**Kick-off memo: battery vacuum lifter for panels**

Our customers are hoist and crane dealers, who sell or rent complete panel-handling sets to glaziers and stone fitters. They need a vacuum panel lifter that hangs on their own hoist, picks a panel lying flat and sets it upright under power, with one operator.

**The job**
- Payload 400 kg, flat or upright: smooth glass, stone or metal sheet up to 30 mm thick, gripped up to 50 mm off centre.
- Smallest panel 1,250 x 1,000 mm. The whole grip must land on it.
- Powered tilt from flat to plumb, 90 degrees in 25 s or less, with the operator clear of the load.
- The panel also turns in its own plane without limit, and locks at every quarter turn.
- The operator steers it by hand, with up to 400 N.

**Holding**
- At the lowest vacuum of normal running, the pull is at least three times the panel's weight when flat. Upright, grip on clean, dry glass is at least twice the weight.
- If power fails, the panel stays held for five minutes and an alarm sounds.
- No single action may release a panel.

**Fit and surroundings**
- Hangs from a one-tonne shackle.
- Own height at most 1.9 m in any position; mass at most 120 kg.
- Works outdoors in rain and dust. Travels in a van, lying in any position.
- Twenty panels in a six-hour day on one charge.

**Business**
- 300 a year, at a works cost below 3,000 euros.
- We are a steel fabricator with a small machine shop. Tooling money covers only a few simple moulds or dies, and two fitters do all the assembly. Standard drives, pumps and electrical gear are bought in.

Please bring a layout, the sums behind it, and a plain list of anything that falls short.

# The design

**What the panel does to the lifter**

The panel weighs 400 x 9.81 = 3,924 N. With the lifter's estimated 100 kg, the hook carries 4.9 kN. A grip 50 mm off centre adds 3,924 x 0.05 = 196 N m, about the tilt axis or in the panel's plane.

**Decisions**

1. **Four pads on a tube frame.** Two pads would need about 410 mm of effective diameter each, and would let a panel rock about the line between them. Four 320 mm pads stand at 800 x 577 mm centres, so their lips cover 1,120 x 897 mm. Counting only a 290 mm circle, they pull 4 x 0.0661 m² x 60 kPa = 15.9 kN. Pads of 300 mm would pull 13.7 kN, and grip an upright panel only 1.75 times. Each pad floats 8 mm on a spring, so all four reach an uneven panel.

2. **Arms from square tube.** The frame is 410 mm square, of 50 x 50 x 4 mm S235, with arms at 30 degrees. If two diagonal pads take everything, one carries about 2.2 kN. At 225 mm from the root that gives 495 N m, or 50 MPa on a section modulus of 10 cm³.

3. **The handrail is also the vacuum manifold.** A 25 x 2 mm steel hoop, 925 mm over its outside, gives a grip all round. It also replaces a distribution block and its hoses, which serves the cost aim. A 400 N push midway between the widest-spaced posts bends it to roughly 100 MPa. Each pad has its own shut-off valve.

4. **Tilt by sector and pinion.** A linear actuator on a 150 mm lever needs about 226 mm of stroke for 98 degrees. Its closed length would be near 380 mm, but only 245 mm lies between tilt pins and shelf. A worm box on the tilt axis itself would have to be rated for the full tilt torque. A sector of 116-tooth pitch on a 20-tooth pinion divides that torque by 5.8.
   - Need: a 30 mm slab's centre lies up to 158 mm from the pins, which gives 620 N m. Off-centre grip adds 196 and the frame about 40, so about 860 N m.
   - Motor: 0.8 N m x 3,480 x 0.39 efficiency = 1,086 N m. The drive is rated at 900 N m, with a current-limited peak of 1,250.
   - Reducer: 1,250 / 5.8 = 216 N m, against its 230.
   - Teeth: 1,250 / 0.145 = 8.6 kN. On module 2.5 and 20 mm of face, the pinion root sees 8,600 / (20 x 2.5 x 0.32) = 540 MPa. Both gears are therefore induction hardened.
   - Speed: 3,000 rpm / 3,480 = 5.2 degrees a second.
   - The worms hold the load at rest.
   - Guard: open, the mesh could draw in a finger. A folded sheet on the right cheek bridges the pinion. Its walls pass 3 mm from the sector's rim, and its face 5 mm from the sector's side.

5. **Short pins in dry bushes.** Two 25 mm pins carry the carrier between 10 mm cheeks. With the peak tooth load and all the tilting weight on one pin, 13.6 kN / (25 x 10) = 54 MPa on a PTFE-lined bush. The pins need no grease on site.

6. **Turning by hand.** A second motor and reducer for 200 N m would add cost for a move made once per panel. The frame turns on a hollow 35 mm spindle in two taper roller bearings acting 44 mm apart. An upright slab loads one with 3,924 x 120 / 44 + 1,962 = 12.7 kN. If the frame jams, the drive's peak brings this to about 30 kN, against 37 kN rated. A sprung plunger drops into one of four holes at 118 mm radius. An off-centre panel and a push round the rail load it with 376 N m, or 376 / 0.118 = 3.2 kN. Acting 6.5 mm from the plunger's body, that bends the 10 mm pin to 3,200 x 6.5 / 98 = 210 MPa; its steel yields at about 340 even when soft.

7. **Vacuum through the spindle.** A swivel elbow on the spindle's nose lets the frame turn without limit. From there an 8 mm tube climbs to a filter and the release valve. Coiled hoses follow the pads' float.

8. **The mast is the reservoir.** A closed 150 x 50 x 4 mm tube, 560 mm long, holds 3.3 litres and saves a tank. Hung from the farthest eye hole, and leaning 2.3 degrees, it bends at its foot under 4.9 kN x 184 mm, or 34 MPa. A drain plug in the shelf lets water out.

9. **Cabinet ahead of the mast.** There it counterweights the panel behind, and adds no height as it would above the mast. It holds two 12 V, 12 Ah batteries, driver, relay board and valves; the pump stands on its roof.

10. **Control by radio.** A wired pendant would swing with the load. Release needs two momentary contacts at once, on the handset or on opposite sides of the cabinet. Without power the valve stays at suction, a check valve closes the reservoir, and a 9 V cell drives the sounder.

11. **Three eye holes.** The hanger leans as the load moves, so tilt runs to 98 degrees against it. The rear hole suits heavy panels. No hole can lie further back, because a tall upright panel passes only about 30 mm behind the eye with the pads pressed in.

**Shop routes at 300 a year**

- Frame tubes, arms, mast and cabinet rails: S235, sawn, and drilled where needed. The handrail is rolled, its posts coped.
- Cheeks, carrier plate, index plate, lugs, shelf, cap and eye: S355, laser cut. Bearing and spigot seats are bored afterwards.
- Hub: turned S355, its bearing seats bored after welding, which would pull them out of round.
- Sector: C45, laser cut, reamed, hobbed, hardened. Pinion shaft: 42CrMo4, turned, hobbed, hardened, ground.
- Spindle and pins: 42CrMo4, turned and ground. Thrust and seal rings: turned C45. Port and tank bosses: turned S235.
- Cabinet, door, battery stop and gear guard: 1.5 mm DC01, laser cut and folded. Gear plate and battery strap: galvanised sheet.
- Pad mounts: gravity die cast A356. At 1,200 a year one simple die pays. Pad discs: turned 6061, with NBR moulded on, which takes the one rubber mould.
- Manifold: drilled 6061 bar. Relay board: FR4. Pad springs: coiled stainless wire. Door gasket: die-cut foam.
- Bought: motor, double worm reducer, pump, bearings, bushes, valves, switches, radio, batteries.

**Building order**

1. Weld frame, index plate and handrail; leak-test; coat. Weld carrier and hanger.
2. Screw the spindle to the index plate, slide on the carrier with its bearings, then fit tab washer and nut.
3. Bolt the reducer to the right cheek and slide in the pinion shaft. Pin the right cheek to the carrier, slide the gear guard over the shaft and screw it on. Pin the left cheek; add the motor.
4. Bolt on the hanger with six M12 bolts.
5. Fit out the cabinet on the bench, bolt it on, load the batteries and hang the door.
6. Pin on the pads, run hoses and cables, proof load.

For service, each pad comes off with one cross pin and its hose, and the batteries lift out once the strap is off. Door cables run in a bow beside the hinges.

**Verdicts against the memo**

- 400 kg, 50 mm off centre: met by the sums above; proof load to be tested.
- Smallest panel: met with the grip centred, 1,120 x 897 mm over the lips. With the grip 50 mm off centre it isn't shown: 897 + 2 x 50 = 997 of the 1,000 mm are used, which leaves 1.5 mm at the nearer edge for weld tolerances and the lips' spread. The larger pads asked for below must sit closer, at under 730 x 480 mm centres: at 480, they could be 1,000 - 480 - 2 x 50 = 420 mm across, with nothing left for tolerances.
- Flat to plumb: missed at full load. The estimate is 2.3 degrees short of plumb with 400 kg and 0.7 with 200 kg, because the hanger swings. To be tested. Will the buyer take this? Tilting past upright would push a tall panel into the eye: 935 x sin 2.3° = 38 mm, with 30 free.
- 90 degrees in 25 s: met, 19 s at rated speed for the whole 98 degrees against the hanger.
- Operator clear of the load during tilt: met, by radio.
- Endless turning and quarter stops: met, for an off-centre panel by instruction. Upright, one 50 mm off centre can need 196 / 0.45 = 436 N at the rail, over the 400 N allowed. The instructions have such a panel turned while it leans back 45 degrees: 196 x cos 45° / 0.45 = 308 N.
- 400 N steering push: met by the sums, with roughly 100 MPa in the rail, whose steel yields at 235. Pushed round the rail, it adds 400 x 0.45 = 180 N m to the 196 of an off-centre panel, and the index pin is sized for both, 180 + 196 = 376 N m; to be tested.
- Pull when flat: met, 4.0 times. Upright grip: not shown. At -60 kPa with an assumed friction of 0.5 it is 4 x 0.0661 x 60 x 0.5 = 7.93 kN, or 2.02 times; friction to be tested, as there is hardly any margin. The 420 mm pads below would give 4 x 0.119 x 60 x 0.5 = 14.3 kN.
- Five-minute hold and alarm: to be tested.
- No single-action release: met by the controls, missed at the hoses and the filter, since pulling the common hose off its fitting, or opening the filter's drain cock, vents all four pads. Separate circuits with larger pads, below, cure both.
- One-tonne shackle: met, with 4.9 kN of its 9.8; its 11 mm pin passes the 40 mm holes, and its 17 mm jaw the 12 mm eye.
- Height: met, about 1.7 m at worst, with one pad turned straight down. Mass: 100 kg estimated, of 120 allowed, to be weighed again with the larger pads and second circuit. Those pads also add to the 860 N m of tilting, against 900; that sum must be redone with them.
- Rain and dust: not shown. The pump stands uncovered on the roof, with vents in its shroud, and needs a hood; then to be tested. Van transport: batteries are held on every side; to be tested.
- One charge: 6.6 Ah standing load, 2.9 tilting and 0.5 pumping make 10.0 Ah, before the larger pads add to it. The batteries' 12 Ah is a 20-hour figure; six hours give about 85% of it, and old batteries 80% of that, 12 x 0.85 x 0.8 = 8.2 Ah. Missed, then, once they age: larger ones must go in, and be tested.
- Works cost: not costed; all parts and hours must be priced against the 3,000 euros. Hand turning, the handrail manifold and the mast reservoir serve it.
- Tooling: one casting die, one rubber mould and a cutting die for the gasket; to be priced too.
- Two fitters for 300 a year: not shown; the building order must be timed.

Weak spots to be cured:
- All four pads share one circuit, so a large leak can drop the panel. The diagonal pairs need separate circuits, from pads to reserve, with a second passage through the spindle and hoses for the pair that the handrail can't serve. They also need larger pads, still to be sized: one pair alone now grips an upright panel with 15.9 x 0.5 / 2 = 4.0 kN, barely its weight. With 420 mm pads, counting 390 mm, it would be 2 x 0.119 x 60 x 0.5 = 7.1 kN.
- Upright, the handrail passes 49.5 mm from the mast: room for fingers, not the 100 mm that ISO 13854 asks for a hand. The mast must move 51 mm forward, which changes its stress and the hanger's lean.
- The gear guard leaves 9 mm open between the sector and the right cheek; to be tested with a test finger. Its outer end is open too: there the pinion's teeth stand bare, and can draw a finger into the 2.5 mm between them and a wall. A folded end wall, 3 mm clear of the teeth, must close it.

The separate circuits with their larger pads, the mast's move, the guard's end wall, the pump's hood and the larger batteries aren't in the model that follows. All five hold up its release, and so does the buyer's answer on plumb.

design.py (build123d, millimetres) builds the pieces and their assembly, and ends with product, the parts list, where each made piece names the folder of its shop programs. Its other words: bodies: what moves as one, the first standing still; joins: how the copies of a body hold; joints: a tree, each at 0 in the pose drawn; stops: copies that meet at the end of a range; couples: gears, screws, belts and cables; followers: pushed along until they touch; springs: their two ends; cables: drawn only; order: each copy with the way it comes from, and how far; show: about six seconds of the product at work; stands: false if it is held, hung or bolted down; mounted: what a wall, door or bench holds; carries: the load of its use; yearly: how many are made in a year; spec: the ratings, loads, sizes and flows of such a product; drives: what moves each axis; tools: tool points with their payload; unit: two parts of one bought reducer or screw. Part 1 of 4:

FILE: design.py
"""Four-pad vacuum panel lifter, 400 kg, with motor tilt and indexed hand rotation."""

import functools
import math

from build123d import *


# ---------------------------------------------------------------- axes
TILT = 30  # of the pad frame, from upright
TILT_RANGE = 98  # the hanger leans 8 degrees on its hook under a flat pane, which this levels
OVERRUN = 1  # from each limit switch to its hard stop
PIVOT_UP, PIVOT_OUT = 45, 40  # tilt pins above the hub's axis, and ahead of the frame's face
PAYLOAD = 400

# ---------------------------------------------------------------- pad frame (z = 0 is its front face)
FRAME = 410
TUBE, TUBE_WALL, TUBE_R = 50, 4, 6
OPENING = FRAME - 2 * TUBE
ARM_ANGLE, ARM_LENGTH = 30, 300
ARM_ROOT = (FRAME / 2, FRAME / 2 - TUBE / 2 / math.cos(math.radians(ARM_ANGLE)))
PAD_ALONG, WING_ALONG = 225, 110
PAD_PIN, PAD_PIN_HOLE = 10, 10.5
WELD_NUT, WELD_NUT_PILOT = (11, 5), 8  # DIN 929 M6: across flats, height
FEED_HOLE, FEED_AT, FEED_Z = 12, -132, -14  # where the feed tube crosses the left post
RING_R, RING_D, RING_WALL, RING_OUT = 450, 25, 2, 50
RING_ARC = 360 - math.degrees(0.04 / RING_R)
POST_D, POST_WALL, POST_LENGTH = 20, 2, RING_OUT - 6
BOSS_D, BOSS_LENGTH, BOSS_BORE = 20, 22, 6
BOSS_NECK, BOSS_NECK_LENGTH, BOSS_COPE = 14, 4, 2.5  # the neck is coped to the handrail, and lies under its weld
INDEX_T, INDEX_BACK, INDEX_CORNER = 10, -35, 9
INDEX_R, INDEX_HOLE = 118, 10.5
HOSE_SLOT, HOSE_SLOT_R, HOSE_SLOT_ANGLE = (32, 16), 176, 225
SIGHT_HOLE, SIGHT_AT = 16, (-70, 118)  # set outside the track of the index pin, where it makes no false stop
# The handrail crosses each arm's centre line.
_ahead = ARM_ROOT[0] * math.cos(math.radians(ARM_ANGLE)) + ARM_ROOT[1] * math.sin(math.radians(ARM_ANGLE))
POST_ALONG = math.sqrt(_ahead**2 - math.hypot(*ARM_ROOT) ** 2 + RING_R**2) - _ahead
POST_ANGLE = math.degrees(math.asin((ARM_ROOT[1] + POST_ALONG * math.sin(math.radians(ARM_ANGLE))) / RING_R))
POST_ANGLES = [POST_ANGLE, 180 - POST_ANGLE, 180 + POST_ANGLE, -POST_ANGLE]
RING_PORTS = [*[(a, 1) for a in POST_ANGLES], (POST_ANGLES[2], -1)]  # four outward to the pads, the feed inward

# ---------------------------------------------------------------- hub and carrier
BEARING_BORE, BEARING_OD, BEARING_T, BEARING_CUP = 35, 55, 14, 11.5  # taper roller 32907
SEAL_D, SEAL_T = 42, 6  # lip seal 42 x 55 x 6
HUB_D, HUB_SPIGOT, HUB_WAIST, HUB_BACK, HUB_FRONT = 66, 64, 49, -23, 41
CUP_REAR, CUP_FRONT = -2, 20  # shoulders for the two cups: the bearings act 44 apart, and bear 30 of their 37 kN at the drive's peak
FLANGE_D, FLANGE_T, FLANGE_PCD, FLANGE_SINK, FLANGE_FLAT = 90, 18, 68, 7.5, 43
FLANGE_HOLES = [30 + 60 * k for k in range(6)]
PILOT_D, PILOT_PLAY = 45, 0.06
JOURNAL, CUP_SEAT = BEARING_BORE - 0.01, BEARING_OD - 0.04  # h6, so that the nut can set the cones, and P7
NUT_SEAT, SPINDLE_END, SPINDLE_RELIEF, SPINDLE_PITCH, SPINDLE_FILLET = 43, 55, (32.6, 38, 41), 1.5, 0.6  # thread M35 x 1.5
SPINDLE_NUT = (52, 8)  # DIN 981 KM7
TAB_WASHER, TAB_WASHER_T, TAB_W = (44, 57), 1.25, 4.8  # DIN 5406 MB7: over its ring, over its tabs
KEYWAY_W, KEYWAY_FLOOR, KEYWAY_END = 6, 14.5, 39  # for the washer's inner tab
PORT_Z = INDEX_BACK - FLANGE_T / 2
CARRIER_T, CARRIER_HALF, CARRIER_TOP, CARRIER_WAIST, CARRIER_TIP = 12, 112, 85, -32, -156
CARRIER_FACE = HUB_BACK + CARRIER_T
PLUNGER_LIFT = 10

# ---------------------------------------------------------------- tilt gear (x forward, y up, about the tilt pins)
STAND = PIVOT_OUT - CARRIER_FACE
MODULE, SECTOR_TEETH, PINION_TEETH, BACKLASH = 2.5, 116, 20, 0.2
SECTOR_T, SECTOR_OUTER = 20, 56
SECTOR_TIP = MODULE * (SECTOR_TEETH + 2) / 2
SECTOR_GAPS = (-35, 20)  # the first and the last; the rim ends in the middle of each
SECTOR_START, SECTOR_END = [(gap + 0.5) * 360 / SECTOR_TEETH for gap in SECTOR_GAPS]
CENTRES, PINION_ANGLE = MODULE * (SECTOR_TEETH + PINION_TEETH) / 2, 50
PINION_AT = (CENTRES * math.cos(math.radians(PINION_ANGLE)), CENTRES * math.sin(math.radians(PINION_ANGLE)))
CHEEK_T, CHEEK_IN = 10, 65
CHEEK_OUT = CHEEK_IN + CHEEK_T
GUARD_INSIDE, GUARD_SPAN, GUARD_TAB = (60, 34), (-22.5, 28), 55  # from the pinion's axis; its walls clear the pinion by 2.5 and the sector's rim by 3
GUARD_FOOT, GUARD_SCREWS = (50, 14), [(21, -43), (21, 43)]  # the feet stand beside the reducer's bolts
SHAFT_D, END_PLAY, RUN_PLAY = 25, 0.6, 0.03
BUSH_SEAT, BUSH_FLANGE, BUSH_FLANGE_T, BUSH_CHAMFER = 28, 35, 1.5, 1  # ISO 3547 flanged bush 25 x 28, lined with PTFE, in an H7 seat; it runs dry
INNER = CHEEK_IN - BUSH_FLANGE_T - END_PLAY  # what turns between the bushes ends here
LUG_T, LUG_R, LUG_FOOT, HORN = 12, 25, 26, (14, 74)
PIN_SEAT, PIN_PLAY, PIN_HEAD, PIN_HEAD_T, PIN_FLATS = 20, 0.03, 36, 5, 32
PIN_PITCH, PIN_RELIEF, PIN_TIP = 1, (18.4, 2), 8.5  # the relief lies within the plate, so that the nut clamps a thin or a thick one
PIN_NUT = (32, 6)  # DIN 981 KM4
PIN_LEFT = (CHEEK_OUT + END_PLAY - INNER, LUG_T)  # length of the journal, thickness of the plate
PIN_RIGHT = (CHEEK_OUT + END_PLAY - SECTOR_OUTER, SECTOR_T)
PINION_FROM, PINION_TO, SHAFT_WAIST, SHAFT_RIGHT, SHAFT_LEFT = -58, -33, 32, -178, 77
KEY, KEY_DEPTH, KEY_AT = (50, 8, 7), 4, -128  # DIN 6885 A 8 x 7 x 50
REAR_CENTRES, REAR_HALF, REAR_PCD, REAR_RATIO = 63, 53, 95, 60  # size 063 worm box
REAR_SPIGOT, REAR_SHAFT = 80, 112  # NMRV 063: its h8 spigot, which sits in an H8 bore of the right cheek, and the length of its hollow shaft
REAR_THREAD, REDUCER_BOLT = 14, 22  # NMRV 063: the depth of the blind M8 holes in its side, and the length of the bolts that stop short of it
SHAFT_SHOULDER = REAR_SHAFT / 2 - CHEEK_OUT - REAR_HALF  # the pinion shaft's right end runs in the box, and butts on its hollow shaft
FRONT_CENTRES, FRONT_AHEAD, FRONT_FLANGE, FRONT_RATIO = 40, 145, 76, 10  # size 040 worm box
MOTOR_SQUARE, MOTOR_LENGTH, MOTOR_HOLES, MOTOR_SPIGOT, MOTOR_RPM = 86, 130, 69.6, 73, 3000
FLAT_SWITCH_AT, UPRIGHT_SWITCH_AT = (48, 3), (48, 64)
STRIKER_OUT = 8  # set so that its head presses the second one in by 2 when the frame stands upright
SWITCH_HOLES = [(10.5, 16), (-10.5, 72)]  # ME-8108 and ME-8111: two corners of 21 x 56, on a body of 28 x 64
FLAT_SWITCH_HOLES = [(FLAT_SWITCH_AT[0] + x, FLAT_SWITCH_AT[1] + y) for x, y in SWITCH_HOLES]
UPRIGHT_SWITCH_HOLES = [(UPRIGHT_SWITCH_AT[0] + y, UPRIGHT_SWITCH_AT[1] + x) for x, y in SWITCH_HOLES]
ROLLER_ARM, ROLLER_D = (22, 45), 18  # the lever is set so that the carrier lifts it by 22 degrees at the end of the range

# ---------------------------------------------------------------- hanger
HANGER_BOLTS, HANGER_BOLT_HOLE = [(x, 223) for x in (95, 135, 175)], 12.2
SHELF_UNDER, SHELF_T, SHELF_W, SHELF_BACK, SHELF_FRONT = 245, 10, 270, 66, 207
SHELF_TOP = SHELF_UNDER + SHELF_T
SHELF_LUG = (70, 200, 205)  # rear, front, lower edge
MAST_W, MAST_D, MAST_BACK, MAST_LENGTH, MAST_PORT = 150, 50, 72, 560, 480  # closed, as the reservoir
TANK_SPIGOT, TANK_SPIGOT_LENGTH = 12, 4  # of the boss on the mast
DRAIN_AT = (0, MAST_BACK + MAST_D / 2)  # a plug in the shelf lets water out of the mast
CAP_T = 10
EYE_T, EYE_HOLE, EYE_R, EYE_HEIGHT, EYE_XS = 12, 40, 32, 935, (60, 0, -60)  # three holes for a 1 t shackle
RAIL_LENGTH, RAIL_W, RAIL_T = 250, 40, 8

# ---------------------------------------------------------------- cabinet (x right, y up, z forward from its back)
DOOR_W, DOOR_H, DOOR_RIM, CABINET_D = 280, 500, 16, 180
SHEET, BEND_R, LIP = 1.5, 1.5, 15
BODY_W, BODY_H, BODY_D = DOOR_W - 6, DOOR_H - 6, CABINET_D - 6
FOLD = SHEET + BEND_R
FLOOR = SHEET - BODY_H / 2
GASKET, GASKET_W, GASKET_T, GASKET_R = (BODY_W - 2 * FOLD, BODY_H - 2 * FOLD), 8, 6, 4  # soft EPDM sponge, squeezed by a quarter at 8 kPa, so that the cam draws it in with 50 N
LAMP_AT, SOUNDER_AT, METER_AT, ISOLATOR_AT, GAUGE_AT, LOCK_AT = (-76, 174), (76, 174), (0, 174), (0, 90), (0, -20), (88, 72)
LAMP_HOLE, METER_HOLE, ISOLATOR_HOLE, ISOLATOR_SCREWS, GAUGE_HOLE, LOCK_HOLE, LOCK_FLATS = 22.5, (40.4, 21.4), 12, 48, 42.5, 19.3, 16.3
CAM_T, ISOLATOR_FLANGE, ISOLATOR_FRAME = 4, 2.5, 10  # thicknesses
HINGE_AT, HINGE_YS = (-DOOR_W / 2 - 5.3, 168), (210, -210)
BACK_BOLTS = [(x, y) for y in (220, -120) for x in (-105, 105)]
VENTS, VENT_HOLE = [(-116, 165), (-116, -170)], 12.3  # for the batteries' gas
INLET_AT = (116, -170)  # the release valve draws its air from outside
BUTTON_AT, SOCKET_AT, SIDE_GLAND_AT = (155, 150), (-12, 148), (-130, 112)  # on the sides: height, depth
RECEIVER_AT, RECEIVER_SCREWS, FILTER_AT, FILTER_SCREWS = (40, 92), (56, 160), (-174, 105), 20
SMALL_HOLE, GLAND_HOLE, M4_HOLE, M6_HOLE, STANDOFF_M3, STANDOFF_M4, CLINCH_M4 = 16.3, 25.3, 4.5, 6.6, 4.2, 7.1, 5.4
FLOOR_GLANDS = [(-117, 105), (117, 105)]  # on floor and roof: across, depth
PUMP_GLAND_AT, TANK_GLAND_AT, PUMP_DEPTH, PUMP_FEET = (113, 132), (110, 35), 85, (74, 72)
STRAP_BOLTS = [(-113, 45), (113, 45)]
BATTERY, STRAP_W, STRAP_END, BATTERY_STOP = (98, 151, 95), 30, 121.5, (160, 13, 13)  # 12 V 12 Ah
BATTERY_FOAM, BATTERY_GAP = 6, 4  # foam, squeezed by a third, takes up the batteries' tolerance
STRAP_FOAM, BACK_FOAM = (70, STRAP_W), (20, 20)  # the pads on the back wall are small, so that a battery lifts out once the strap is off
STRAP_HEIGHT, BATTERY_BACK = BATTERY[2] + BATTERY_GAP, SHEET + BATTERY_GAP
PLATE, PLATE_T, PLATE_Y, PLATE_Z = (230, 300), 2, 50, 12  # gear plate and all on it
PLATE_POSTS = [(x, y) for y in (188, -88) for x in (-100, 100)]
PLATE_FACE = PLATE_Z + PLATE_T
DRIVER_AT, DRIVER_SCREWS = (-62, 98), (60, 142)
BOARD, BOARD_T, BOARD_AT, BOARD_SCREWS, BOARD_LIFT = (110, 130), 1.6, (54, 115), (100, 120), 10
PLUGS = {"supply": (-36, -56), "contactor": (-20, -56), "release": (-6, -56), "pump vacuum": (8, -56), "alarm vacuum": (22, -56), "right button": (36, -56),
         "lamp": (-36, 56), "meter": (-24, 56), "sounder": (-12, 56), "left button": (10, 56), "pump": (36, 56),
         "driver": (-46, 35), "upright limit": (-46, 20), "flat limit": (-46, 7), "receiver": (-46, -16)}  # on the relay board
DIN_AT, DIN_LENGTH, DIN_SCREWS = (48, 8), 130, 116
MANIFOLD, MANIFOLD_AT = (150, 40, 25), (-15, -72)
MANIFOLD_SCREWS, VALVE_SCREWS = [(-48, -13), (48, 13)], [(-12, -12.5), (12, 12.5)]
MANIFOLD_PORTS, VALVE_PORTS, GALLERY = (-58, -35, 35, 58), (-10, 10), 68
O_RING, O_GROOVE = (8, 1.5), (2, 1.15)  # round each valve port: bore and cord, width and depth; squeezed by 23%

# ---------------------------------------------------------------- pads (z = 0 is the arm's rear face)
PAD_D, PAD_DEPTH, PAD_SKIN = 320, 30, 3
DISC_D, DISC_T = 196, 20
MOUNT_D, MOUNT_T, MOUNT_HALF, MOUNT_DRAFT, MOUNT_HOLE = 180, 8, 72, 3, 11  # the holes let a pad cock without wedging
EAR_IN, EAR_OUT, EAR_STEP, EAR_R, EAR_STOCK, GUSSET_AT = 25.5, 33, 10, 14, 1.2, 18
PAD_PIN_GRIP = 2 * EAR_OUT + 0.5  # its nut seats on its shoulder, and leaves the cast ears unbent
FLOAT = 8
DISC_TOP = -MOUNT_T - FLOAT
PAD_SCREWS = [(75 * math.cos(math.radians(a)), 75 * math.sin(math.radians(a))) for a in (45, 90, 135, 225, 270, 315)]
PAD_PORT, PORT_WINDOW, SCREEN_D = 55, 20, 16
SPRING_D, SPRING_WIRE, SPRING_COILS, SPRING_FREE, SPRING_POCKET = 32, 2.2, 3, 36, (34, 16)
SPRING_FITTED = FLOAT + SPRING_POCKET[1]
LIP_PLANE = DISC_TOP - TUBE - PAD_DEPTH  # where the pane lies, from the frame's face
PIVOT_HEIGHT = ((PIVOT_UP + ARM_ROOT[1] + PAD_ALONG * math.sin(math.radians(ARM_ANGLE)) + PAD_D / 2) * math.cos(math.radians(TILT))
                + (PIVOT_OUT - LIP_PLANE) * math.sin(math.radians(TILT)))

# ---------------------------------------------------------------- threads: major diameter, pitch, tap drill
G8, G4 = (9.73, 0.907, 8.8), (13.16, 1.337, 11.8)  # G1/8 and G1/4
M4, M6, M8, M16F = (4, 0.7, 3.3), (6, 1, 5), (8, 1.25, 6.8), (16, 1.5, 14.5)
PAD_TAP, PORT_TAP, BOSS_TAP = (15, 17), 8, (11, 14)
HEXAGONS = {6: (10, 4, 5.2), 8: (13, 5.3, 6.8), 12: (18, 7.5, 10.8)}  # across flats, head, nut
CAP_HEADS = {4: (7, 3), 6: (10, 5), 8: (13, 6), 12: (18, 10)}  # head, key
PAN_HEADS = {3: (5.6, 2.4), 4: (8, 3.1)}
WASHERS = {8: (8.4, 16, 1.6), 12: (13, 24, 2.5)}

UP = (Align.CENTER, Align.CENTER, Align.MIN)
DOWN = (Align.CENTER, Align.CENTER, Align.MAX)


# ================================================================ sketches that several pieces use
def outline(corners, plane=Plane.XY):
    """A closed outline through corners (x, y) or (x, y, radius)."""
    with BuildSketch(plane) as sketch:
        with BuildLine():
            FilletPolyline(*[c[:2] for c in corners], radius=[c[2] if len(c) > 2 else 0 for c in corners], close=True)
        make_face()
    return sketch.sketch


def half_section(corners):
    """Corners (radius, z), to be revolved about Z."""
    return outline(corners, Plane.XZ)


def folded(middle, plane, thickness=SHEET):
    """The section of a folded sheet, from the corners of its middle line."""
    with BuildSketch(plane) as sketch:
        with BuildLine():
            FilletPolyline(*middle, radius=BEND_R + thickness / 2)
        trace(line_width=thickness)
    return sketch.sketch


def hollow_section(width, height, wall, radius, plane):
    with BuildSketch(plane) as sketch:
        RectangleRounded(width, height, radius)
        RectangleRounded(width - 2 * wall, height - 2 * wall, radius - wall, mode=Mode.SUBTRACT)
    return sketch.sketch


def hexagon(flats, z=0):
    with BuildSketch(Plane.XY.offset(z)) as sketch:
        RegularPolygon(flats / 2, 6, major_radius=False)
    return sketch.sketch


def polar(radius, degrees):
    return radius * math.cos(math.radians(degrees)), radius * math.sin(math.radians(degrees))


def turned(point, degrees):
    return polar(math.hypot(*point), math.degrees(math.atan2(point[1], point[0])) + degrees)


def corners(width, height, at=(0, 0)):
    return [(at[0] + i * width / 2, at[1] + j * height / 2) for j in (-1, 1) for i in (-1, 1)]


def tooth_gaps(teeth, first, count, plane):
    """The gaps between involute teeth of 20 degrees; a tooth stands on +X, and gap 0 follows it."""
    pitch, step = MODULE * teeth / 2, 360 / teeth
    base, root, beyond = pitch * math.cos(math.radians(20)), pitch - 1.25 * MODULE, pitch + 1.1 * MODULE

    def half_gap(radius):
        roll = math.acos(min(base / radius, 1))
        return math.degrees((math.pi * MODULE / 2 + BACKLASH) / (2 * pitch) - math.tan(math.radians(20)) + math.radians(20) + math.tan(roll) - roll)

    radii = [max(base, root) + (beyond - max(base, root)) * k / 4 for k in range(5)]
    with BuildSketch() as gap:
        with BuildLine():
            for side in (-1, 1):
                Spline(*[polar(r, side * half_gap(r)) for r in radii])
                if root < base:
                    Line(polar(root, side * half_gap(base)), polar(base, side * half_gap(base)))
            for radius in (root, beyond):
                CenterArc((0, 0), radius, -half_gap(radius), 2 * half_gap(radius))
        make_face()
    with BuildSketch(plane) as gaps:
        with PolarLocations(0, count, (first + 0.5) * step, count * step):
            add(gap.sketch)
    return gaps.sketch


def drilled_hole(d, depth):
    with BuildPart() as hole:
        revolve(half_section([(0, 0), (d / 2, 0), (d / 2, -depth), (0, -depth - 0.3 * d)]), Axis.Z)
    return hole.part


def tapped_hole(thread, tapped, drilled, point=140):
    """What drill and tap take out below z = 0."""
    major, _, core = thread
    with BuildPart() as hole:
        revolve(half_section([(0, 0), (major / 2, 0), (major / 2, -tapped), (core / 2, -tapped), (core / 2, -drilled), (0, -drilled - core / 2 / math.tan(math.radians(point / 2)))]), Axis.Z)
    return hole.part


# ================================================================ pad frame
def make_frame_tube(length):
    with BuildPart() as tube:
        extrude(hollow_section(TUBE, TUBE, TUBE_WALL, TUBE_R, Plane.YZ), length / 2, both=True)
    return tube.part


def make_frame_rail():
    return make_frame_tube(FRAME)


def make_frame_post():
    return make_frame_tube(OPENING)


def make_feed_post():
    with BuildPart() as post:
        add(make_frame_tube(OPENING))
        with Locations(Plane.XZ.shift_origin((FEED_AT, 0, FEED_Z + TUBE / 2))):
            Hole(FEED_HOLE / 2)
    return post.part


def make_arm(wing_side):
    """Its open end is the socket for an extension arm, which the wing screw clamps; that arm is an option, and is not fitted."""
    with BuildPart() as arm:
        extrude(hollow_section(TUBE, TUBE, TUBE_WALL, TUBE_R, Plane.YZ.offset(-TUBE)), ARM_LENGTH + TUBE)
        split(bisect_by=Plane((0, 0, 0), z_dir=(*polar(1, -ARM_ANGLE), 0)))
        with Locations(Plane.XZ.shift_origin((PAD_ALONG, 0, 0))):
            Hole(PAD_PIN_HOLE / 2)
        with Locations(Plane((WING_ALONG, wing_side * TUBE / 2, 0), z_dir=(0, wing_side, 0))):
            Hole(WELD_NUT_PILOT / 2, 2 * TUBE_WALL)
    return arm.part


def make_upper_arm():
    return make_arm(-1)


def make_lower_arm():
    return make_arm(1)


def index_blank():
    with BuildSketch() as blank:
        Rectangle(OPENING, OPENING)
        chamfer(blank.vertices(), INDEX_CORNER)
        with Locations(polar(HOSE_SLOT_R, HOSE_SLOT_ANGLE)):
            SlotOverall(*HOSE_SLOT, rotation=HOSE_SLOT_ANGLE, mode=Mode.SUBTRACT)
        with Locations(SIGHT_AT):
            Circle(SIGHT_HOLE / 2, mode=Mode.SUBTRACT)
    return blank.sketch


def make_index_plate():
    with BuildPart() as plate:
        extrude(index_blank(), INDEX_T)
        Hole(PILOT_D / 2)
        with PolarLocations(INDEX_R, 4):
            Hole(INDEX_HOLE / 2)
        with Locations(*[polar(FLANGE_PCD / 2, a + HOSE_SLOT_ANGLE) for a in FLANGE_HOLES]):
            Hole(M8[0] / 2)
    return plate.part


def make_handrail():
    """Rolled and butt welded; it is the vacuum manifold of the four pads, and drains through a shut-off valve that is turned lowest."""
    with BuildPart() as ring:
        with BuildSketch(Plane.XZ):
            with Locations((RING_R, 0)):
                Circle(RING_D / 2)
                Circle(RING_D / 2 - RING_WALL, mode=Mode.SUBTRACT)
        revolve(axis=Axis.Z, revolution_arc=RING_ARC)
        with Locations(*[Plane((*polar(RING_R + 5 * side, a), 0), x_dir=(0, 0, 1), z_dir=(*polar(side, a), 0)) for a, side in RING_PORTS]):
            Cylinder(BOSS_BORE / 2, RING_D, align=UP, mode=Mode.SUBTRACT)
    return ring.part


def make_handrail_post():
    with BuildPart() as post:
        Cylinder(POST_D / 2, POST_LENGTH, align=UP)
        Hole(POST_D / 2 - POST_WALL)
        with Locations(Plane.XZ.shift_origin((0, 0, RING_OUT))):
            Hole(RING_D / 2)
    return post.part


PORT_BOSS_FOOT = [(BOSS_NECK / 2, -BOSS_COPE), (BOSS_NECK / 2, BOSS_NECK_LENGTH), (BOSS_D / 2, BOSS_NECK_LENGTH + (BOSS_D - BOSS_NECK) / 2)]
TANK_BOSS_FOOT = [(TANK_SPIGOT / 2 - 0.35, -TANK_SPIGOT_LENGTH), (TANK_SPIGOT / 2 - 0.05, 0.3 - TANK_SPIGOT_LENGTH), (TANK_SPIGOT / 2 - 0.05, 0), (BOSS_D / 2, 0)]


def make_boss(foot):
    r = BOSS_D / 2
    with BuildPart() as boss:
        revolve(half_section([(0, foot[0][1]), *foot, (r, BOSS_LENGTH - 1), (r - 1, BOSS_LENGTH), (0, BOSS_LENGTH)]), Axis.Z)
        Hole(BOSS_BORE / 2)
        with Locations((0, 0, BOSS_LENGTH)):
            add(tapped_hole(G4, *BOSS_TAP), mode=Mode.SUBTRACT)
    return boss.part


def make_port_boss():
    """z = 0 is the handrail's crown, which runs along Y."""
    with BuildPart() as boss:
        add(make_boss(PORT_BOSS_FOOT))
        with Locations(Plane.XZ.shift_origin((0, 0, -RING_D / 2))):
            Hole(RING_D / 2)
    return boss.part


def make_tank_boss():
    return make_boss(TANK_BOSS_FOOT)


# ================================================================ rotation joint
CONE_SHOULDER = CUP_REAR - BEARING_T
SPINDLE_PROFILE = [(BEARING_BORE / 2 - 1.2, SPINDLE_END), (BEARING_BORE / 2, SPINDLE_END - 1.2), (BEARING_BORE / 2, SPINDLE_RELIEF[2]),
                   (SPINDLE_RELIEF[0] / 2, SPINDLE_RELIEF[2]), (SPINDLE_RELIEF[0] / 2, SPINDLE_RELIEF[1]), (JOURNAL / 2 - 0.5, SPINDLE_RELIEF[1]), (JOURNAL / 2, SPINDLE_RELIEF[1] - 1),
                   (JOURNAL / 2, CONE_SHOULDER, SPINDLE_FILLET), (SEAL_D / 2 - 0.4, CONE_SHOULDER), (SEAL_D / 2, CONE_SHOULDER - 1), (SEAL_D / 2, INDEX_BACK + INDEX_T),
                   ((PILOT_D - PILOT_PLAY) / 2 - 0.6, INDEX_BACK + INDEX_T), ((PILOT_D - PILOT_PLAY) / 2, INDEX_BACK + INDEX_T - 0.6), ((PILOT_D - PILOT_PLAY) / 2, INDEX_BACK),
                   (FLANGE_D / 2, INDEX_BACK), (FLANGE_D / 2, INDEX_BACK - FLANGE_T + 1), (FLANGE_D / 2 - 1, INDEX_BACK - FLANGE_T)]
SPINDLE_DRILLED = SPINDLE_END - PORT_Z + 4


def make_spindle():
    """Hollow: the vacuum enters at its nose and leaves at the rim of its flange."""
    back = INDEX_BACK - FLANGE_T
    with BuildPart() as spindle:
        revolve(half_section([(0, SPINDLE_END), *SPINDLE_PROFILE, (0, back)]), Axis.Z)
        split(bisect_by=Plane.YZ.offset(-FLANGE_FLAT))
        with Locations((0, 0, SPINDLE_END)):
            add(tapped_hole(G8, PORT_TAP, SPINDLE_DRILLED), mode=Mode.SUBTRACT)
        with Locations(Plane((-FLANGE_FLAT, 0, PORT_Z), z_dir=(-1, 0, 0))):
            add(tapped_hole(G8, PORT_TAP, PORT_TAP + 3, 118), mode=Mode.SUBTRACT)
            Hole(BOSS_BORE / 2, FLANGE_FLAT)
        with Locations(*[Plane((*polar(FLANGE_PCD / 2, a), back), z_dir=(0, 0, -1)) for a in FLANGE_HOLES]):
            CounterBoreHole(4.5, 7, FLANGE_SINK, FLANGE_T)
        with BuildSketch(Plane((-KEYWAY_FLOOR, 0, SPINDLE_END), x_dir=(0, 0, 1), z_dir=(-1, 0, 0))):
            SlotOverall(2 * (SPINDLE_END - KEYWAY_END), KEYWAY_W)
        extrude(amount=KEYWAY_W, mode=Mode.SUBTRACT)
    return spindle.part


def make_seal_ring():
    bore, r, t = BEARING_BORE / 2 + 0.05, SEAL_D / 2, NUT_SEAT - CUP_FRONT - BEARING_T
    with BuildPart() as ring:
        revolve(half_section([(bore, 0), (r - 0.4, 0), (r, 0.4), (r, t - 1), (r - 0.4, t), (bore, t)]), Axis.Z)
    return ring.part


def make_hub():
    bore = CUP_SEAT / 2
    with BuildPart() as hub:
        revolve(half_section([(bore + 0.6, HUB_BACK), (HUB_SPIGOT / 2 - 0.7, HUB_BACK), (HUB_SPIGOT / 2 - 0.1, HUB_BACK + 0.6), (HUB_SPIGOT / 2 - 0.1, CARRIER_FACE), (HUB_D / 2, CARRIER_FACE),
                              (HUB_D / 2, HUB_FRONT - 1), (HUB_D / 2 - 1, HUB_FRONT), (bore + 0.6, HUB_FRONT), (bore, HUB_FRONT - 0.6), (bore, CUP_FRONT),
                              (HUB_WAIST / 2, CUP_FRONT), (HUB_WAIST / 2, CUP_REAR), (bore, CUP_REAR), (bore, HUB_BACK + 0.6)]), Axis.Z)
    return hub.part


def carrier_outline():
    return outline([(-CARRIER_HALF, CARRIER_TOP, 6), (-CARRIER_HALF, CARRIER_WAIST, 40), (0, CARRIER_TIP, 28), (CARRIER_HALF, CARRIER_WAIST, 40), (CARRIER_HALF, CARRIER_TOP, 6)])


def make_carrier_plate():
    with BuildPart() as plate:
        extrude(carrier_outline(), CARRIER_T)
        Hole(HUB_SPIGOT / 2)
        with Locations((0, -INDEX_R)):
            Hole(M16F[0] / 2)
    return plate.part


# ================================================================ tilt joint
def lug_outline():
    """Its horn carries the striker of the upright limit switch."""
    return outline([(-STAND, -LUG_FOOT - 4), (LUG_R, -LUG_R, 24), (LUG_R, 18, 15), (HORN[0], 36, 20), (*HORN, 3), (HORN[0] - 14, HORN[1], 5), (-STAND, LUG_FOOT)])


STRIKER_AT = (HORN[0], UPRIGHT_SWITCH_AT[1], LUG_T / 2)


def make_pivot_lug():
    with BuildPart() as lug:
        extrude(lug_outline(), LUG_T)
        Hole(PIN_SEAT / 2)
        with Locations(Plane(STRIKER_AT, z_dir=(1, 0, 0))):
            Hole(M6[0] / 2)
    return lug.part


def sector_outline():
    with BuildSketch() as blank:
        Circle(SECTOR_TIP)
        notch = polar(SECTOR_TIP - 10, SECTOR_START)
        add(outline([(-STAND, LUG_FOOT), (-STAND, notch[1]), (*notch, 2), polar(2 * SECTOR_TIP, SECTOR_START), (2 * SECTOR_TIP, -2 * SECTOR_TIP), polar(3 * SECTOR_TIP, SECTOR_END), (*polar(110, SECTOR_END), 40)]), mode=Mode.INTERSECT)
    return blank.sketch


def make_sector():
    with BuildPart() as sector:
        extrude(sector_outline(), SECTOR_T)
        extrude(tooth_gaps(SECTOR_TEETH, SECTOR_GAPS[0], SECTOR_GAPS[1] - SECTOR_GAPS[0] + 1, Plane.XY), SECTOR_T, mode=Mode.SUBTRACT)
        Hole(PIN_SEAT / 2)
    return sector.part


def cheek_outline():
    """Heel and toe are flat lands, which the carrier plate meets just beyond the two limit switches."""
    top = SHELF_UNDER - 4
    heel = [turned((-STAND, y), -OVERRUN) for y in (44, 26)]
    toe = [turned((-STAND, -y), TILT_RANGE + OVERRUN) for y in (46, 70)]
    return outline([(*heel[0], 4), (*heel[1], 10), (-36, -36, 34), (*toe[0], 10), (*toe[1], 10), (168, 85, 30), (168, 190, 10), (197, 204, 6), (197, top, 6), (72, top, 6), (50, 160, 60), (0, 76, 40)])


REDUCER_BOLTS = [(PINION_AT[0] + x, PINION_AT[1] + y) for x, y in (polar(REAR_PCD / 2, 45 + 90 * k) for k in range(4))]
GUARD_HOLES = [(PINION_AT[0] + x, PINION_AT[1] + y) for x, y in (turned(at, PINION_ANGLE) for at in GUARD_SCREWS)]


def make_cheek(bushes, inside, holes):
    """The bushes' flanges lie on its inner face."""
    with BuildPart() as cheek:
        extrude(cheek_outline(), CHEEK_T)
        with Locations(*[inside.shift_origin((*at, inside.origin.Z)) for at in bushes]):
            CounterSinkHole(BUSH_SEAT / 2, BUSH_SEAT / 2 + BUSH_CHAMFER, counter_sink_angle=90)
        for places, diameter in ((HANGER_BOLTS, HANGER_BOLT_HOLE), *holes):
            with Locations(*places):
                Hole(diameter / 2)
    return cheek.part


def make_left_cheek():
    return make_cheek([(0, 0), PINION_AT], Plane.YX, [(FLAT_SWITCH_HOLES + UPRIGHT_SWITCH_HOLES, M4[0])])


def make_right_cheek():
    return make_cheek([(0, 0)], Plane.XY.offset(CHEEK_T), [(REDUCER_BOLTS, 9), ([PINION_AT], REAR_SPIGOT), (GUARD_HOLES, M4[0])])


def make_gear_guard():
    """It bridges the pinion, whose axis is Z; z = 0 is the right cheek's inner face, and the tilt pins lie toward -X."""
    (width, height), (near, far), (reach, foot) = GUARD_INSIDE, GUARD_SPAN, GUARD_FOOT
    side, top = (width + SHEET) / 2, height + SHEET / 2
    with BuildPart() as guard:
        extrude(folded([(-side, FOLD), (-side, top), (side, top), (side, FOLD)], Plane.YZ.offset((near + far) / 2)), (far - near) / 2, both=True)
        with Locations((0, 0, top)):
            Box(GUARD_TAB, width - 2 * BEND_R - 1, SHEET, align=(Align.MAX, Align.CENTER, Align.CENTER))  # covers the sector's side
        for k in (-1, 1):
            extrude(folded([(k * side, 2 * FOLD), (k * side, SHEET / 2), (k * reach, SHEET / 2)], Plane.YZ.offset(GUARD_SCREWS[0][0])), foot / 2, both=True)
        Hole(SHAFT_WAIST / 2 + 2)
        with Locations(*GUARD_SCREWS):
            Hole(M4_HOLE / 2)
    return guard.part


def pin_profile(journal, plate):
    """From the tip to the head, whose underside is z = 0."""
    run, fit, crest, root, face = (SHAFT_D - RUN_PLAY) / 2, (PIN_SEAT - PIN_PLAY) / 2, PIN_SEAT / 2, PIN_RELIEF[0] / 2, journal + plate
    return [(crest - 0.8, face + PIN_TIP), (crest, face + PIN_TIP - 0.8), (crest, face), (root, face), (root, face - PIN_RELIEF[1]), (fit, face - PIN_RELIEF[1]), (fit, journal),
            (run - 0.4, journal), (run, journal - 0.4), (run, 0), (PIN_HEAD / 2, 0), (PIN_HEAD / 2, 1 - PIN_HEAD_T), (PIN_HEAD / 2 - 1, -PIN_HEAD_T)]


def make_pivot_pin(journal, plate):
    """It slips into its plate, and a nut draws its shoulder tight; a spanner holds the head."""
    with BuildPart() as pin:
        revolve(half_section([(0, journal + plate + PIN_TIP), *pin_profile(journal, plate), (0, -PIN_HEAD_T)]), Axis.Z)
        for side in (-1, 1):
            split(bisect_by=Plane((side * PIN_FLATS / 2, 0, 0), z_dir=(-side, 0, 0)))
    return pin.part


def make_left_pin():
    return make_pivot_pin(*PIN_LEFT)


def make_right_pin():
    return make_pivot_pin(*PIN_RIGHT)


def make_thrust_ring():
    with BuildPart() as ring:
        Cylinder(BUSH_FLANGE / 2, INNER - SECTOR_OUTER, align=UP)
        chamfer(ring.edges().filter_by(GeomType.CIRCLE), 0.5)
        Hole(SHAFT_D / 2 + 0.1)
    return ring.part


SHAFT_R, PINION_TIP = (SHAFT_D - RUN_PLAY) / 2, MODULE * (PINION_TEETH + 2) / 2
SHAFT_LEFT_PROFILE = [(SHAFT_R - 1, SHAFT_LEFT), (SHAFT_R, SHAFT_LEFT - 1), (SHAFT_R, INNER), (SHAFT_WAIST / 2, INNER), (SHAFT_WAIST / 2, PINION_TO)]
SHAFT_RIGHT_PROFILE = [(SHAFT_R - 1, SHAFT_RIGHT), (SHAFT_R, SHAFT_RIGHT + 1), (SHAFT_R, SHAFT_SHOULDER), (SHAFT_WAIST / 2, SHAFT_SHOULDER), (SHAFT_WAIST / 2, PINION_FROM)]
CENTRE_HOLE = 6


def make_pinion_shaft():
    with BuildPart() as shaft:
        revolve(half_section([(0, SHAFT_LEFT - CENTRE_HOLE / 2), (CENTRE_HOLE / 2, SHAFT_LEFT), *SHAFT_LEFT_PROFILE, *SHAFT_RIGHT_PROFILE[::-1], (CENTRE_HOLE / 2, SHAFT_RIGHT), (0, SHAFT_RIGHT + CENTRE_HOLE / 2)]), Axis.Z)
        with Locations((0, 0, PINION_FROM)):
            Cylinder(PINION_TIP, PINION_TO - PINION_FROM, align=UP)
        extrude(tooth_gaps(PINION_TEETH, 0, PINION_TEETH, Plane.XY.offset(PINION_FROM)), PINION_TO - PINION_FROM, mode=Mode.SUBTRACT)
        with BuildSketch(Plane((SHAFT_D / 2 - KEY_DEPTH, 0, KEY_AT), x_dir=(0, 0, 1), z_dir=(1, 0, 0))):
            SlotOverall(*KEY[:2])
        extrude(amount=KEY[2], mode=Mode.SUBTRACT)
    return shaft.part


# ================================================================ hanger
def make_shelf():
    with BuildPart() as shelf:
        with BuildSketch():
            with Locations((0, (SHELF_BACK + SHELF_FRONT) / 2)):
                RectangleRounded(SHELF_W, SHELF_FRONT - SHELF_BACK, 6)
        extrude(amount=SHELF_T)
        with Locations(*[(x, CABINET_BACK + y) for x, y in STRAP_BOLTS]):
            Hole(M6[0] / 2)
        with Locations(DRAIN_AT):
            Hole(G8[0] / 2)
    return shelf.part


def make_shelf_lug():
    rear, front, low = SHELF_LUG
    with BuildPart() as lug:
        extrude(outline([(rear, SHELF_UNDER), (rear, low, 10), (front, low, 10), (front, SHELF_UNDER)]), CHEEK_T)
        with Locations(*HANGER_BOLTS):
            Hole(HANGER_BOLT_HOLE / 2)
    return lug.part


def make_mast():
    with BuildPart() as mast:
        extrude(hollow_section(MAST_W, MAST_D, TUBE_WALL, TUBE_R, Plane.XY), MAST_LENGTH)
        with Locations(Plane.YZ.shift_origin((0, 0, MAST_PORT)).offset(MAST_W / 2)):
            Hole(TANK_SPIGOT / 2, 2 * TUBE_WALL)
    return mast.part


def make_mast_cap():
    with BuildPart() as cap:
        with BuildSketch():
            RectangleRounded(MAST_W, MAST_D, TUBE_R)
        extrude(amount=CAP_T)
    return cap.part


def make_lifting_eye():
    """The rear hole takes a heavy pane from level to upright, where it passes 30 behind the eye; the other two are for light panes and for flat work."""
    seat, front, rear, top = SHELF_TOP + MAST_LENGTH + CAP_T, max(EYE_XS) + EYE_HOLE, min(EYE_XS) - EYE_R, EYE_HEIGHT + EYE_HOLE
    with BuildPart() as eye:
        with BuildSketch():
            add(outline([(MAST_BACK, seat - 100), (MAST_BACK, seat), (MAST_BACK + MAST_D - 5, seat), (front, top, EYE_R), (rear, top, EYE_R), (rear, EYE_HEIGHT - EYE_HOLE, EYE_R), (5, seat + 25, 60), (MAST_BACK - 25, seat - 100, 8)]))
            with Locations((MAST_BACK, seat)):
                Circle(5, mode=Mode.SUBTRACT)
            with Locations(*[(x, EYE_HEIGHT) for x in EYE_XS]):
                Circle(EYE_HOLE / 2, mode=Mode.SUBTRACT)
        extrude(amount=EYE_T)
    return eye.part


def make_cabinet_rail():
    with BuildPart() as rail:
        Box(RAIL_LENGTH, RAIL_W, RAIL_T)
        with Locations(*[(x, 0) for x, _ in BACK_BOLTS[:2]]):
            Hole(M8[0] / 2)
    return rail.part


# ================================================================ cabinet
CABINET_BACK = MAST_BACK + MAST_D + RAIL_T
LEFT_HOLES = [(*BUTTON_AT, SMALL_HOLE), (*SIDE_GLAND_AT, SMALL_HOLE), *[(y, z, M4_HOLE) for y, z in corners(*RECEIVER_SCREWS[::-1], RECEIVER_AT)],
              *[(FILTER_AT[0], FILTER_AT[1] + k * FILTER_SCREWS / 2, M4_HOLE) for k in (-1, 1)]]
RIGHT_HOLES = [(*BUTTON_AT, SMALL_HOLE), (*SOCKET_AT, SMALL_HOLE)]
BACK_HOLES = [*[(*at, 9) for at in BACK_BOLTS], *[(*at, STANDOFF_M4) for at in PLATE_POSTS], *[(*at, VENT_HOLE) for at in (*VENTS, INLET_AT)]]
ROOF_HOLES = [(*PUMP_GLAND_AT, GLAND_HOLE), (*TANK_GLAND_AT, SMALL_HOLE), *[(*at, M4_HOLE) for at in corners(*PUMP_FEET, (0, PUMP_DEPTH))]]
FLOOR_HOLES = [*[(*at, GLAND_HOLE) for at in FLOOR_GLANDS], *[(*at, M6_HOLE) for at in STRAP_BOLTS]]
TAB_HALF = BODY_W / 2 - LIP - 0.5


def make_cabinet_shell():
    side, front = (BODY_W - SHEET) / 2, BODY_D - SHEET / 2
    with BuildPart() as shell:
        extrude(folded([(LIP - BODY_W / 2, front), (-side, front), (-side, SHEET / 2), (side, SHEET / 2), (side, front), (BODY_W / 2 - LIP, front)], Plane.XZ), BODY_H / 2, both=True)
        for x, holes in ((-side, LEFT_HOLES), (side, RIGHT_HOLES)):
            for y, z, d in holes:
                with Locations(Plane((x, y, z), z_dir=(1, 0, 0))):
                    Hole(d / 2, SHEET)
        for x, y, d in BACK_HOLES:
            with Locations((x, y)):
                Hole(d / 2, FOLD)
    return shell.part


def end_plate_outline(holes):
    """The flat part of roof or floor, with a relief at each end of its lip, which the corner weld fills."""
    with BuildSketch() as flat:
        with Locations((0, BODY_D / 2)):
            RectangleRounded(BODY_W - 2 * SHEET, BODY_D - 2 * SHEET, BEND_R)
        with Locations((0, BODY_D)):
            Rectangle(2 * (TAB_HALF + SHEET), 2 * (FOLD + SHEET), mode=Mode.SUBTRACT)
        for x, y, d in holes:
            with Locations((x, y)):
                Circle(d / 2, mode=Mode.SUBTRACT)
    return flat.sketch


def make_end_plate(holes):
    with BuildPart() as plate:
        extrude(end_plate_outline(holes), SHEET)
        extrude(folded([(BODY_D - 2 * FOLD, SHEET / 2), (BODY_D - SHEET / 2, SHEET / 2), (BODY_D - SHEET / 2, LIP)], Plane.YZ), TAB_HALF, both=True)
    return plate.part


def make_cabinet_roof():
    return make_end_plate(ROOF_HOLES)


def make_cabinet_floor():
    return make_end_plate(FLOOR_HOLES)


def door_cutouts():
    with BuildSketch() as holes:
        with Locations(LAMP_AT, SOUNDER_AT):
            Circle(LAMP_HOLE / 2)
        with Locations(METER_AT):
            Rectangle(*METER_HOLE)
        with Locations(ISOLATOR_AT):
            Circle(ISOLATOR_HOLE / 2)
            with GridLocations(ISOLATOR_SCREWS, ISOLATOR_SCREWS, 2, 2):
                Circle(M4_HOLE / 2)
        with Locations(GAUGE_AT):
            Circle(GAUGE_HOLE / 2)
        with Locations(LOCK_AT):
            add(double_d(LOCK_HOLE, LOCK_FLATS))
    return holes.sketch


def double_d(diameter, flats):
    with BuildSketch() as sketch:
        Circle(diameter / 2)
        Rectangle(diameter + 1, flats, mode=Mode.INTERSECT)
    return sketch.sketch


def make_door():
    """Its front face is z = 0."""
    with BuildPart() as door:
        for plane, across, along in ((Plane.XZ, DOOR_W, DOOR_H), (Plane.YZ, DOOR_H, DOOR_W)):
            edge = (across - SHEET) / 2
            extrude(folded([(-edge, -DOOR_RIM), (-edge, -SHEET / 2), (edge, -SHEET / 2), (edge, -DOOR_RIM)], plane), along / 2 - FOLD, both=True)
        extrude(door_cutouts(), -SHEET, mode=Mode.SUBTRACT)
    return door.part


def make_door_gasket():
    with BuildPart() as gasket:
        with BuildSketch():
            RectangleRounded(*GASKET, GASKET_R)
            RectangleRounded(GASKET[0] - 2 * GASKET_W, GASKET[1] - 2 * GASKET_W, GASKET_R, mode=Mode.SUBTRACT)
        extrude(amount=GASKET_T)
    return gasket.part


PLATE_NUTS = [*corners(*DRIVER_SCREWS, DRIVER_AT), *[(DIN_AT[0] + k * DIN_SCREWS / 2, DIN_AT[1]) for k in (-1, 1)], *[(MANIFOLD_AT[0] + x, MANIFOLD_AT[1] + y) for x, y in MANIFOLD_SCREWS]]


def make_gear_plate():
    with BuildPart() as plate:
        with BuildSketch():
            with Locations((0, PLATE_Y)):
                RectangleRounded(*PLATE, 5)
        extrude(amount=PLATE_T)
        with Locations(*PLATE_POSTS):
            Hole(M4_HOLE / 2)
        with Locations(*corners(*BOARD_SCREWS, BOARD_AT)):
            Hole(STANDOFF_M3 / 2)
        with Locations(*PLATE_NUTS):
            Hole(CLINCH_M4 / 2)
    return plate.part


STRAP_LEG = BATTERY[0] + BATTERY_GAP + SHEET / 2


def make_battery_strap():
    low, high = SHEET / 2, STRAP_HEIGHT + SHEET / 2
    with BuildPart() as strap:
        extrude(folded([(-STRAP_END, low), (-STRAP_LEG, low), (-STRAP_LEG, high), (STRAP_LEG, high), (STRAP_LEG, low), (STRAP_END, low)], Plane.XZ), STRAP_W / 2, both=True)
        with Locations(*[(x, 0) for x, _ in STRAP_BOLTS]):
            Hole(M6_HOLE / 2, FOLD)
    return strap.part


def make_battery_stop():
    length, foot, height = BATTERY_STOP
    with BuildPart() as stop:
        extrude(folded([(SHEET / 2, height), (SHEET / 2, SHEET / 2), (foot, SHEET / 2)], Plane.YZ), length / 2, both=True)
    return stop.part


def make_manifold():
    """Two galleries: pads on the left, reservoir on the right; the valve bridges them."""
    length, _, height = MANIFOLD
    with BuildPart() as block:
        Box(*MANIFOLD, align=UP)
        with Locations(*[Plane((k * length / 2, 0, height / 2), z_dir=(k, 0, 0)) for k in (-1, 1)]):
            add(tapped_hole(G8, PORT_TAP, PORT_TAP + 2, 118), mode=Mode.SUBTRACT)
            add(drilled_hole(BOSS_BORE, GALLERY), mode=Mode.SUBTRACT)
        with Locations(*[(x, 0, height) for x in MANIFOLD_PORTS]):
            add(tapped_hole(G8, PORT_TAP, height / 2 - 1), mode=Mode.SUBTRACT)
        with Locations(*[(x, 0, height) for x in VALVE_PORTS]):
            Hole(2.5, height / 2)
        with BuildSketch(Plane.XY.offset(height)):
            with Locations(*[(x, 0) for x in VALVE_PORTS]):
                Circle(O_RING[0] / 2 + O_GROOVE[0])
                Circle(O_RING[0] / 2, mode=Mode.SUBTRACT)
        extrude(amount=-O_GROOVE[1], mode=Mode.SUBTRACT)
        with Locations(*[(*at, height) for at in VALVE_SCREWS]):
            add(tapped_hole(M4, 10, 13), mode=Mode.SUBTRACT)
        with Locations(*MANIFOLD_SCREWS):
            Hole(M4_HOLE / 2)
    return block.part


def make_relay_board():
    with BuildPart() as board:
        Box(*BOARD, BOARD_T, align=UP)
        with GridLocations(*BOARD_SCREWS, 2, 2):
            Hole(1.6)
    return board.part


# ================================================================ pads
@functools.cache
def mount_casting():
    """The pad mount as it leaves the die, with stock on its ears."""
    lean, top = math.tan(math.radians(MOUNT_DRAFT)), TUBE / 2 + EAR_R
    inner, outer, flare = EAR_IN - EAR_STOCK, EAR_OUT + EAR_STOCK, 0.5 * lean * top
    with BuildPart() as ears:
        extrude(outline([(-62, -1), (62, -1), (58, 9, 8), (0, TUBE / 2 + EAR_R * 1.14, EAR_R), (-58, 9, 8)], Plane.XZ), MOUNT_D / 2, both=True)
        with BuildSketch(Plane.YZ):
            for side in (-1, 1):
                add(outline([(side * y, *rest) for y, *rest in ((inner - flare - 4, -1), (outer + flare + 4, -1), (outer + flare + 4, 0), (outer + flare, 0, 3), (outer, top + 1),
                                                                (inner, top + 1), (inner - flare, 0, 3), (inner - flare - 4, 0))]))
        extrude(amount=MOUNT_D / 2, both=True, mode=Mode.INTERSECT)
    with BuildPart() as casting:
        for z, less in ((-MOUNT_T, 0), (0, MOUNT_T * lean)):
            with BuildSketch(Plane.XY.offset(z)) as base:
                Circle(MOUNT_D / 2 - less)
                Rectangle(2 * (MOUNT_HALF - less), MOUNT_D + 2, mode=Mode.INTERSECT)
                fillet(base.vertices(), 12 - less)
        loft(ruled=True)
        add(ears.part)
        for x, side in ((x, side) for x in (-GUSSET_AT, GUSSET_AT) for side in (-1, 1)):
            for z, width, reach in ((-1, 7, 28), (EAR_STEP - 1, 5, 7)):
                with BuildSketch(Plane.XY.offset(z)):
                    with Locations((x, side * (EAR_OUT - 3 + reach / 2))):
                        Rectangle(width, reach)
            loft(ruled=True)  # a gusset
        fillet([edge for edge in casting.edges() if abs(abs(edge.center().X) - GUSSET_AT) < 5 and EAR_OUT + 0.5 < abs(edge.center().Y) < EAR_OUT + 28 and edge.center().Z < EAR_STEP and edge.is_interior], 1.6)
    return casting.part


def make_pad_mount():
    with BuildPart() as mount:
        add(mount_casting())
        Box(MOUNT_D, 2 * EAR_IN, TUBE, align=UP, mode=Mode.SUBTRACT)
        with Locations(*[(0, side * (EAR_OUT + 10), EAR_STEP) for side in (-1, 1)]):
            Box(MOUNT_D, 20, TUBE, align=UP, mode=Mode.SUBTRACT)
        with Locations(Plane.XZ.shift_origin((0, 0, TUBE / 2))):
            Hole(PAD_PIN_HOLE / 2)
        with Locations(*PAD_SCREWS):
            Hole(MOUNT_HOLE / 2)
        with Locations((0, PAD_PORT)):
            Hole(PORT_WINDOW / 2)
    return mount.part


def make_pad_disc():
    with BuildPart() as disc:
        Cylinder(DISC_D / 2, DISC_T, align=DOWN)
        Hole(SPRING_POCKET[0] / 2, SPRING_POCKET[1])
        with Locations(*PAD_SCREWS):
            add(tapped_hole(M8, *PAD_TAP, 118), mode=Mode.SUBTRACT)
        with Locations((0, PAD_PORT)):
            add(tapped_hole(G8, PORT_TAP, DISC_T + 1), mode=Mode.SUBTRACT)
    return disc.part


def make_pad_rubber():
    """Vulcanised onto the disc; the ribs bear on the pane and leave ways for the air."""
    rim, lip, face = DISC_D / 2, PAD_D / 2, -DISC_T - PAD_SKIN
    with BuildPart() as rubber:
        revolve(half_section([(0, -DISC_T), (rim, -DISC_T), (rim, -1), (rim + 6, -1, 2), (rim + 10, -8, 4), (lip - 30, -13, 3), (lip - 26, -17, 3), (lip, 2.5 - PAD_DEPTH), (lip, -PAD_DEPTH), (lip - 3, -PAD_DEPTH), (lip - 32, face, 20), (0, face)]), Axis.Z)
        with BuildSketch(Plane.XY.offset(face)):
            with PolarLocations(70, 12, 15):
                SlotOverall(84, 8)
        extrude(amount=-1.5)
        with Locations((0, PAD_PORT)):
            Hole(SCREEN_D / 2)
    return rubber.part


def make_pad_spring():
    with BuildPart() as spring:
        Cylinder(SPRING_D / 2, SPRING_FITTED, align=UP)
        Hole(SPRING_D / 2 - SPRING_WIRE)
    return spring.part


# ================================================================ bought: fasteners
@functools.cache
def make_cap_screw(d, length):
    head, key = CAP_HEADS[d]
    with BuildPart() as screw:
        revolve(half_section([(0, -length), (d / 2 - 0.5, -length), (d / 2, 0.5 - length), (d / 2, 0), (head / 2, 0), (head / 2, 0.9 * d), (head / 2 - 0.1 * d, d), (0, d)]), Axis.Z)
        extrude(hexagon(key, d), -0.55 * d, mode=Mode.SUBTRACT)
    return screw.part


@functools.cache
def make_hex_bolt(d, length):
    flats, head, _ = HEXAGONS[d]
    with BuildPart() as bolt:
        extrude(hexagon(flats), head)
        Cylinder(d / 2, length, align=DOWN)
        chamfer(bolt.edges().group_by(Axis.Z)[0], 0.6)
    return bolt.part


@functools.cache
def make_pan_screw(d, length):
    head, height = PAN_HEADS[d]
    with BuildPart() as screw:
        revolve(half_section([(0, -length), (d / 2 - 0.4, -length), (d / 2, 0.4 - length), (d / 2, 0), (head / 2, 0), (head / 2, height, height / 2), (0, height)]), Axis.Z)
        with Locations((0, 0, height), Location((0, 0, height), (0, 0, 90))):
            Box(d, d / 5, height, mode=Mode.SUBTRACT)
    return screw.part


@functools.cache
def make_nut(d, flats, height, insert=0):
    with BuildPart() as nut:
        extrude(hexagon(flats), height)
        if insert:
            Cylinder(0.45 * flats, height + insert, align=UP)
        Hole(d / 2)
    return nut.part

def make_lock_nut(d, insert):
    return make_nut(d, HEXAGONS[d][0], HEXAGONS[d][2], insert)


@functools.cache
def make_ring(bore, outside, width):
    with BuildPart() as ring:
        Cylinder(outside / 2, width, align=UP)
        Hole(bore / 2)
    return ring.part


@functools.cache
def make_round_nut(d, outside, height, slots):
    with BuildPart() as nut:
        Cylinder(outside / 2, height, align=UP)
        chamfer(nut.edges().group_by(Axis.Z)[-1], 0.2 * height)
        Hole(d / 2)
        with PolarLocations(outside / 2, slots, 45):
            Box(0.08 * outside, 0.1 * outside, height, align=UP, mode=Mode.SUBTRACT)
    return nut.part


def make_tab_washer():
    """Its inner tab lies in the spindle's keyway, and one outer tab is bent into a slot of the nut."""
    ring, tips = TAB_WASHER
    slot = SPINDLE_NUT[0] / 2 - 2
    with BuildPart() as washer:
        with BuildSketch():
            Circle(ring / 2)
            with PolarLocations(0, 12, 45 + 360 / 13, 360 * 12 / 13):
                Rectangle(tips / 2, TAB_W, align=(Align.MIN, Align.CENTER))
            Circle(BEARING_BORE / 2 + 0.1, mode=Mode.SUBTRACT)
            with Locations((-KEYWAY_FLOOR - 0.5, 0)):
                Rectangle(4, KEYWAY_W - 0.2, align=(Align.MAX, Align.CENTER))
        extrude(amount=TAB_WASHER_T)
        extrude(outline([(ring / 2 - 1, 0), (slot + TAB_WASHER_T, 0, 1), (slot + TAB_WASHER_T, 5.5), (slot, 5.5), (slot, TAB_WASHER_T), (ring / 2 - 1, TAB_WASHER_T)], Plane.XZ.rotated((0, 0, 45))), TAB_W / 2, both=True)
    return washer.part


@functools.cache
def make_fixed_nut(d, flats, height, pilot, pilot_length, round_body=False):
    """A weld nut or a clinch nut; its pilot stands in the sheet's hole."""
    with BuildPart() as nut:
        if round_body:
            Cylinder(flats / 2, height, align=UP)
        else:
            extrude(hexagon(flats), height)
        Cylinder(pilot / 2, pilot_length, align=DOWN)
        Hole(d / 2)
    return nut.part


def make_pad_pin():
    """DIN 1445, with an M8 end."""
    end = -PAD_PIN_GRIP - 13
    with BuildPart() as pin:
        revolve(half_section([(0, end), (3.3, end), (4, end + 0.7), (4, -PAD_PIN_GRIP), (PAD_PIN / 2, -PAD_PIN_GRIP), (PAD_PIN / 2, 0), (9, 0), (9, 3), (8, 4), (0, 4)]), Axis.Z)
        Box(20, 13, -2 * end, mode=Mode.INTERSECT)
    return pin.part


def make_shoulder_screw():
    """ISO 7379, 10 x 16, M8."""
    shoulder = MOUNT_T + FLOAT
    with BuildPart() as screw:
        revolve(half_section([(0, -13), (3.25, -13), (4, -12.25), (4, -2.8), (3.1, -2.8), (3.1, 0), (5, 0), (5, shoulder), (8, shoulder), (8, shoulder + 6.4), (7.4, shoulder + 7), (0, shoulder + 7)]), Axis.Z)
        extrude(hexagon(5, shoulder + 7), -4.2, mode=Mode.SUBTRACT)
    return screw.part


def make_wing_screw():
    """DIN 316, M6 x 16."""
    with BuildPart() as screw:
        Cone(6.5, 5.5, 8, align=UP)
        for side in (-1, 1):
            extrude(outline([(side * 2, 1), (side * 10, 4), (side * 19, 16, 4), (side * 7, 18, 4), (side * 2, 7)], Plane.XZ), 1.5, both=True)
        Cylinder(3, 16, align=DOWN)
        chamfer(screw.edges().group_by(Axis.Z)[0], 0.6)
    return screw.part
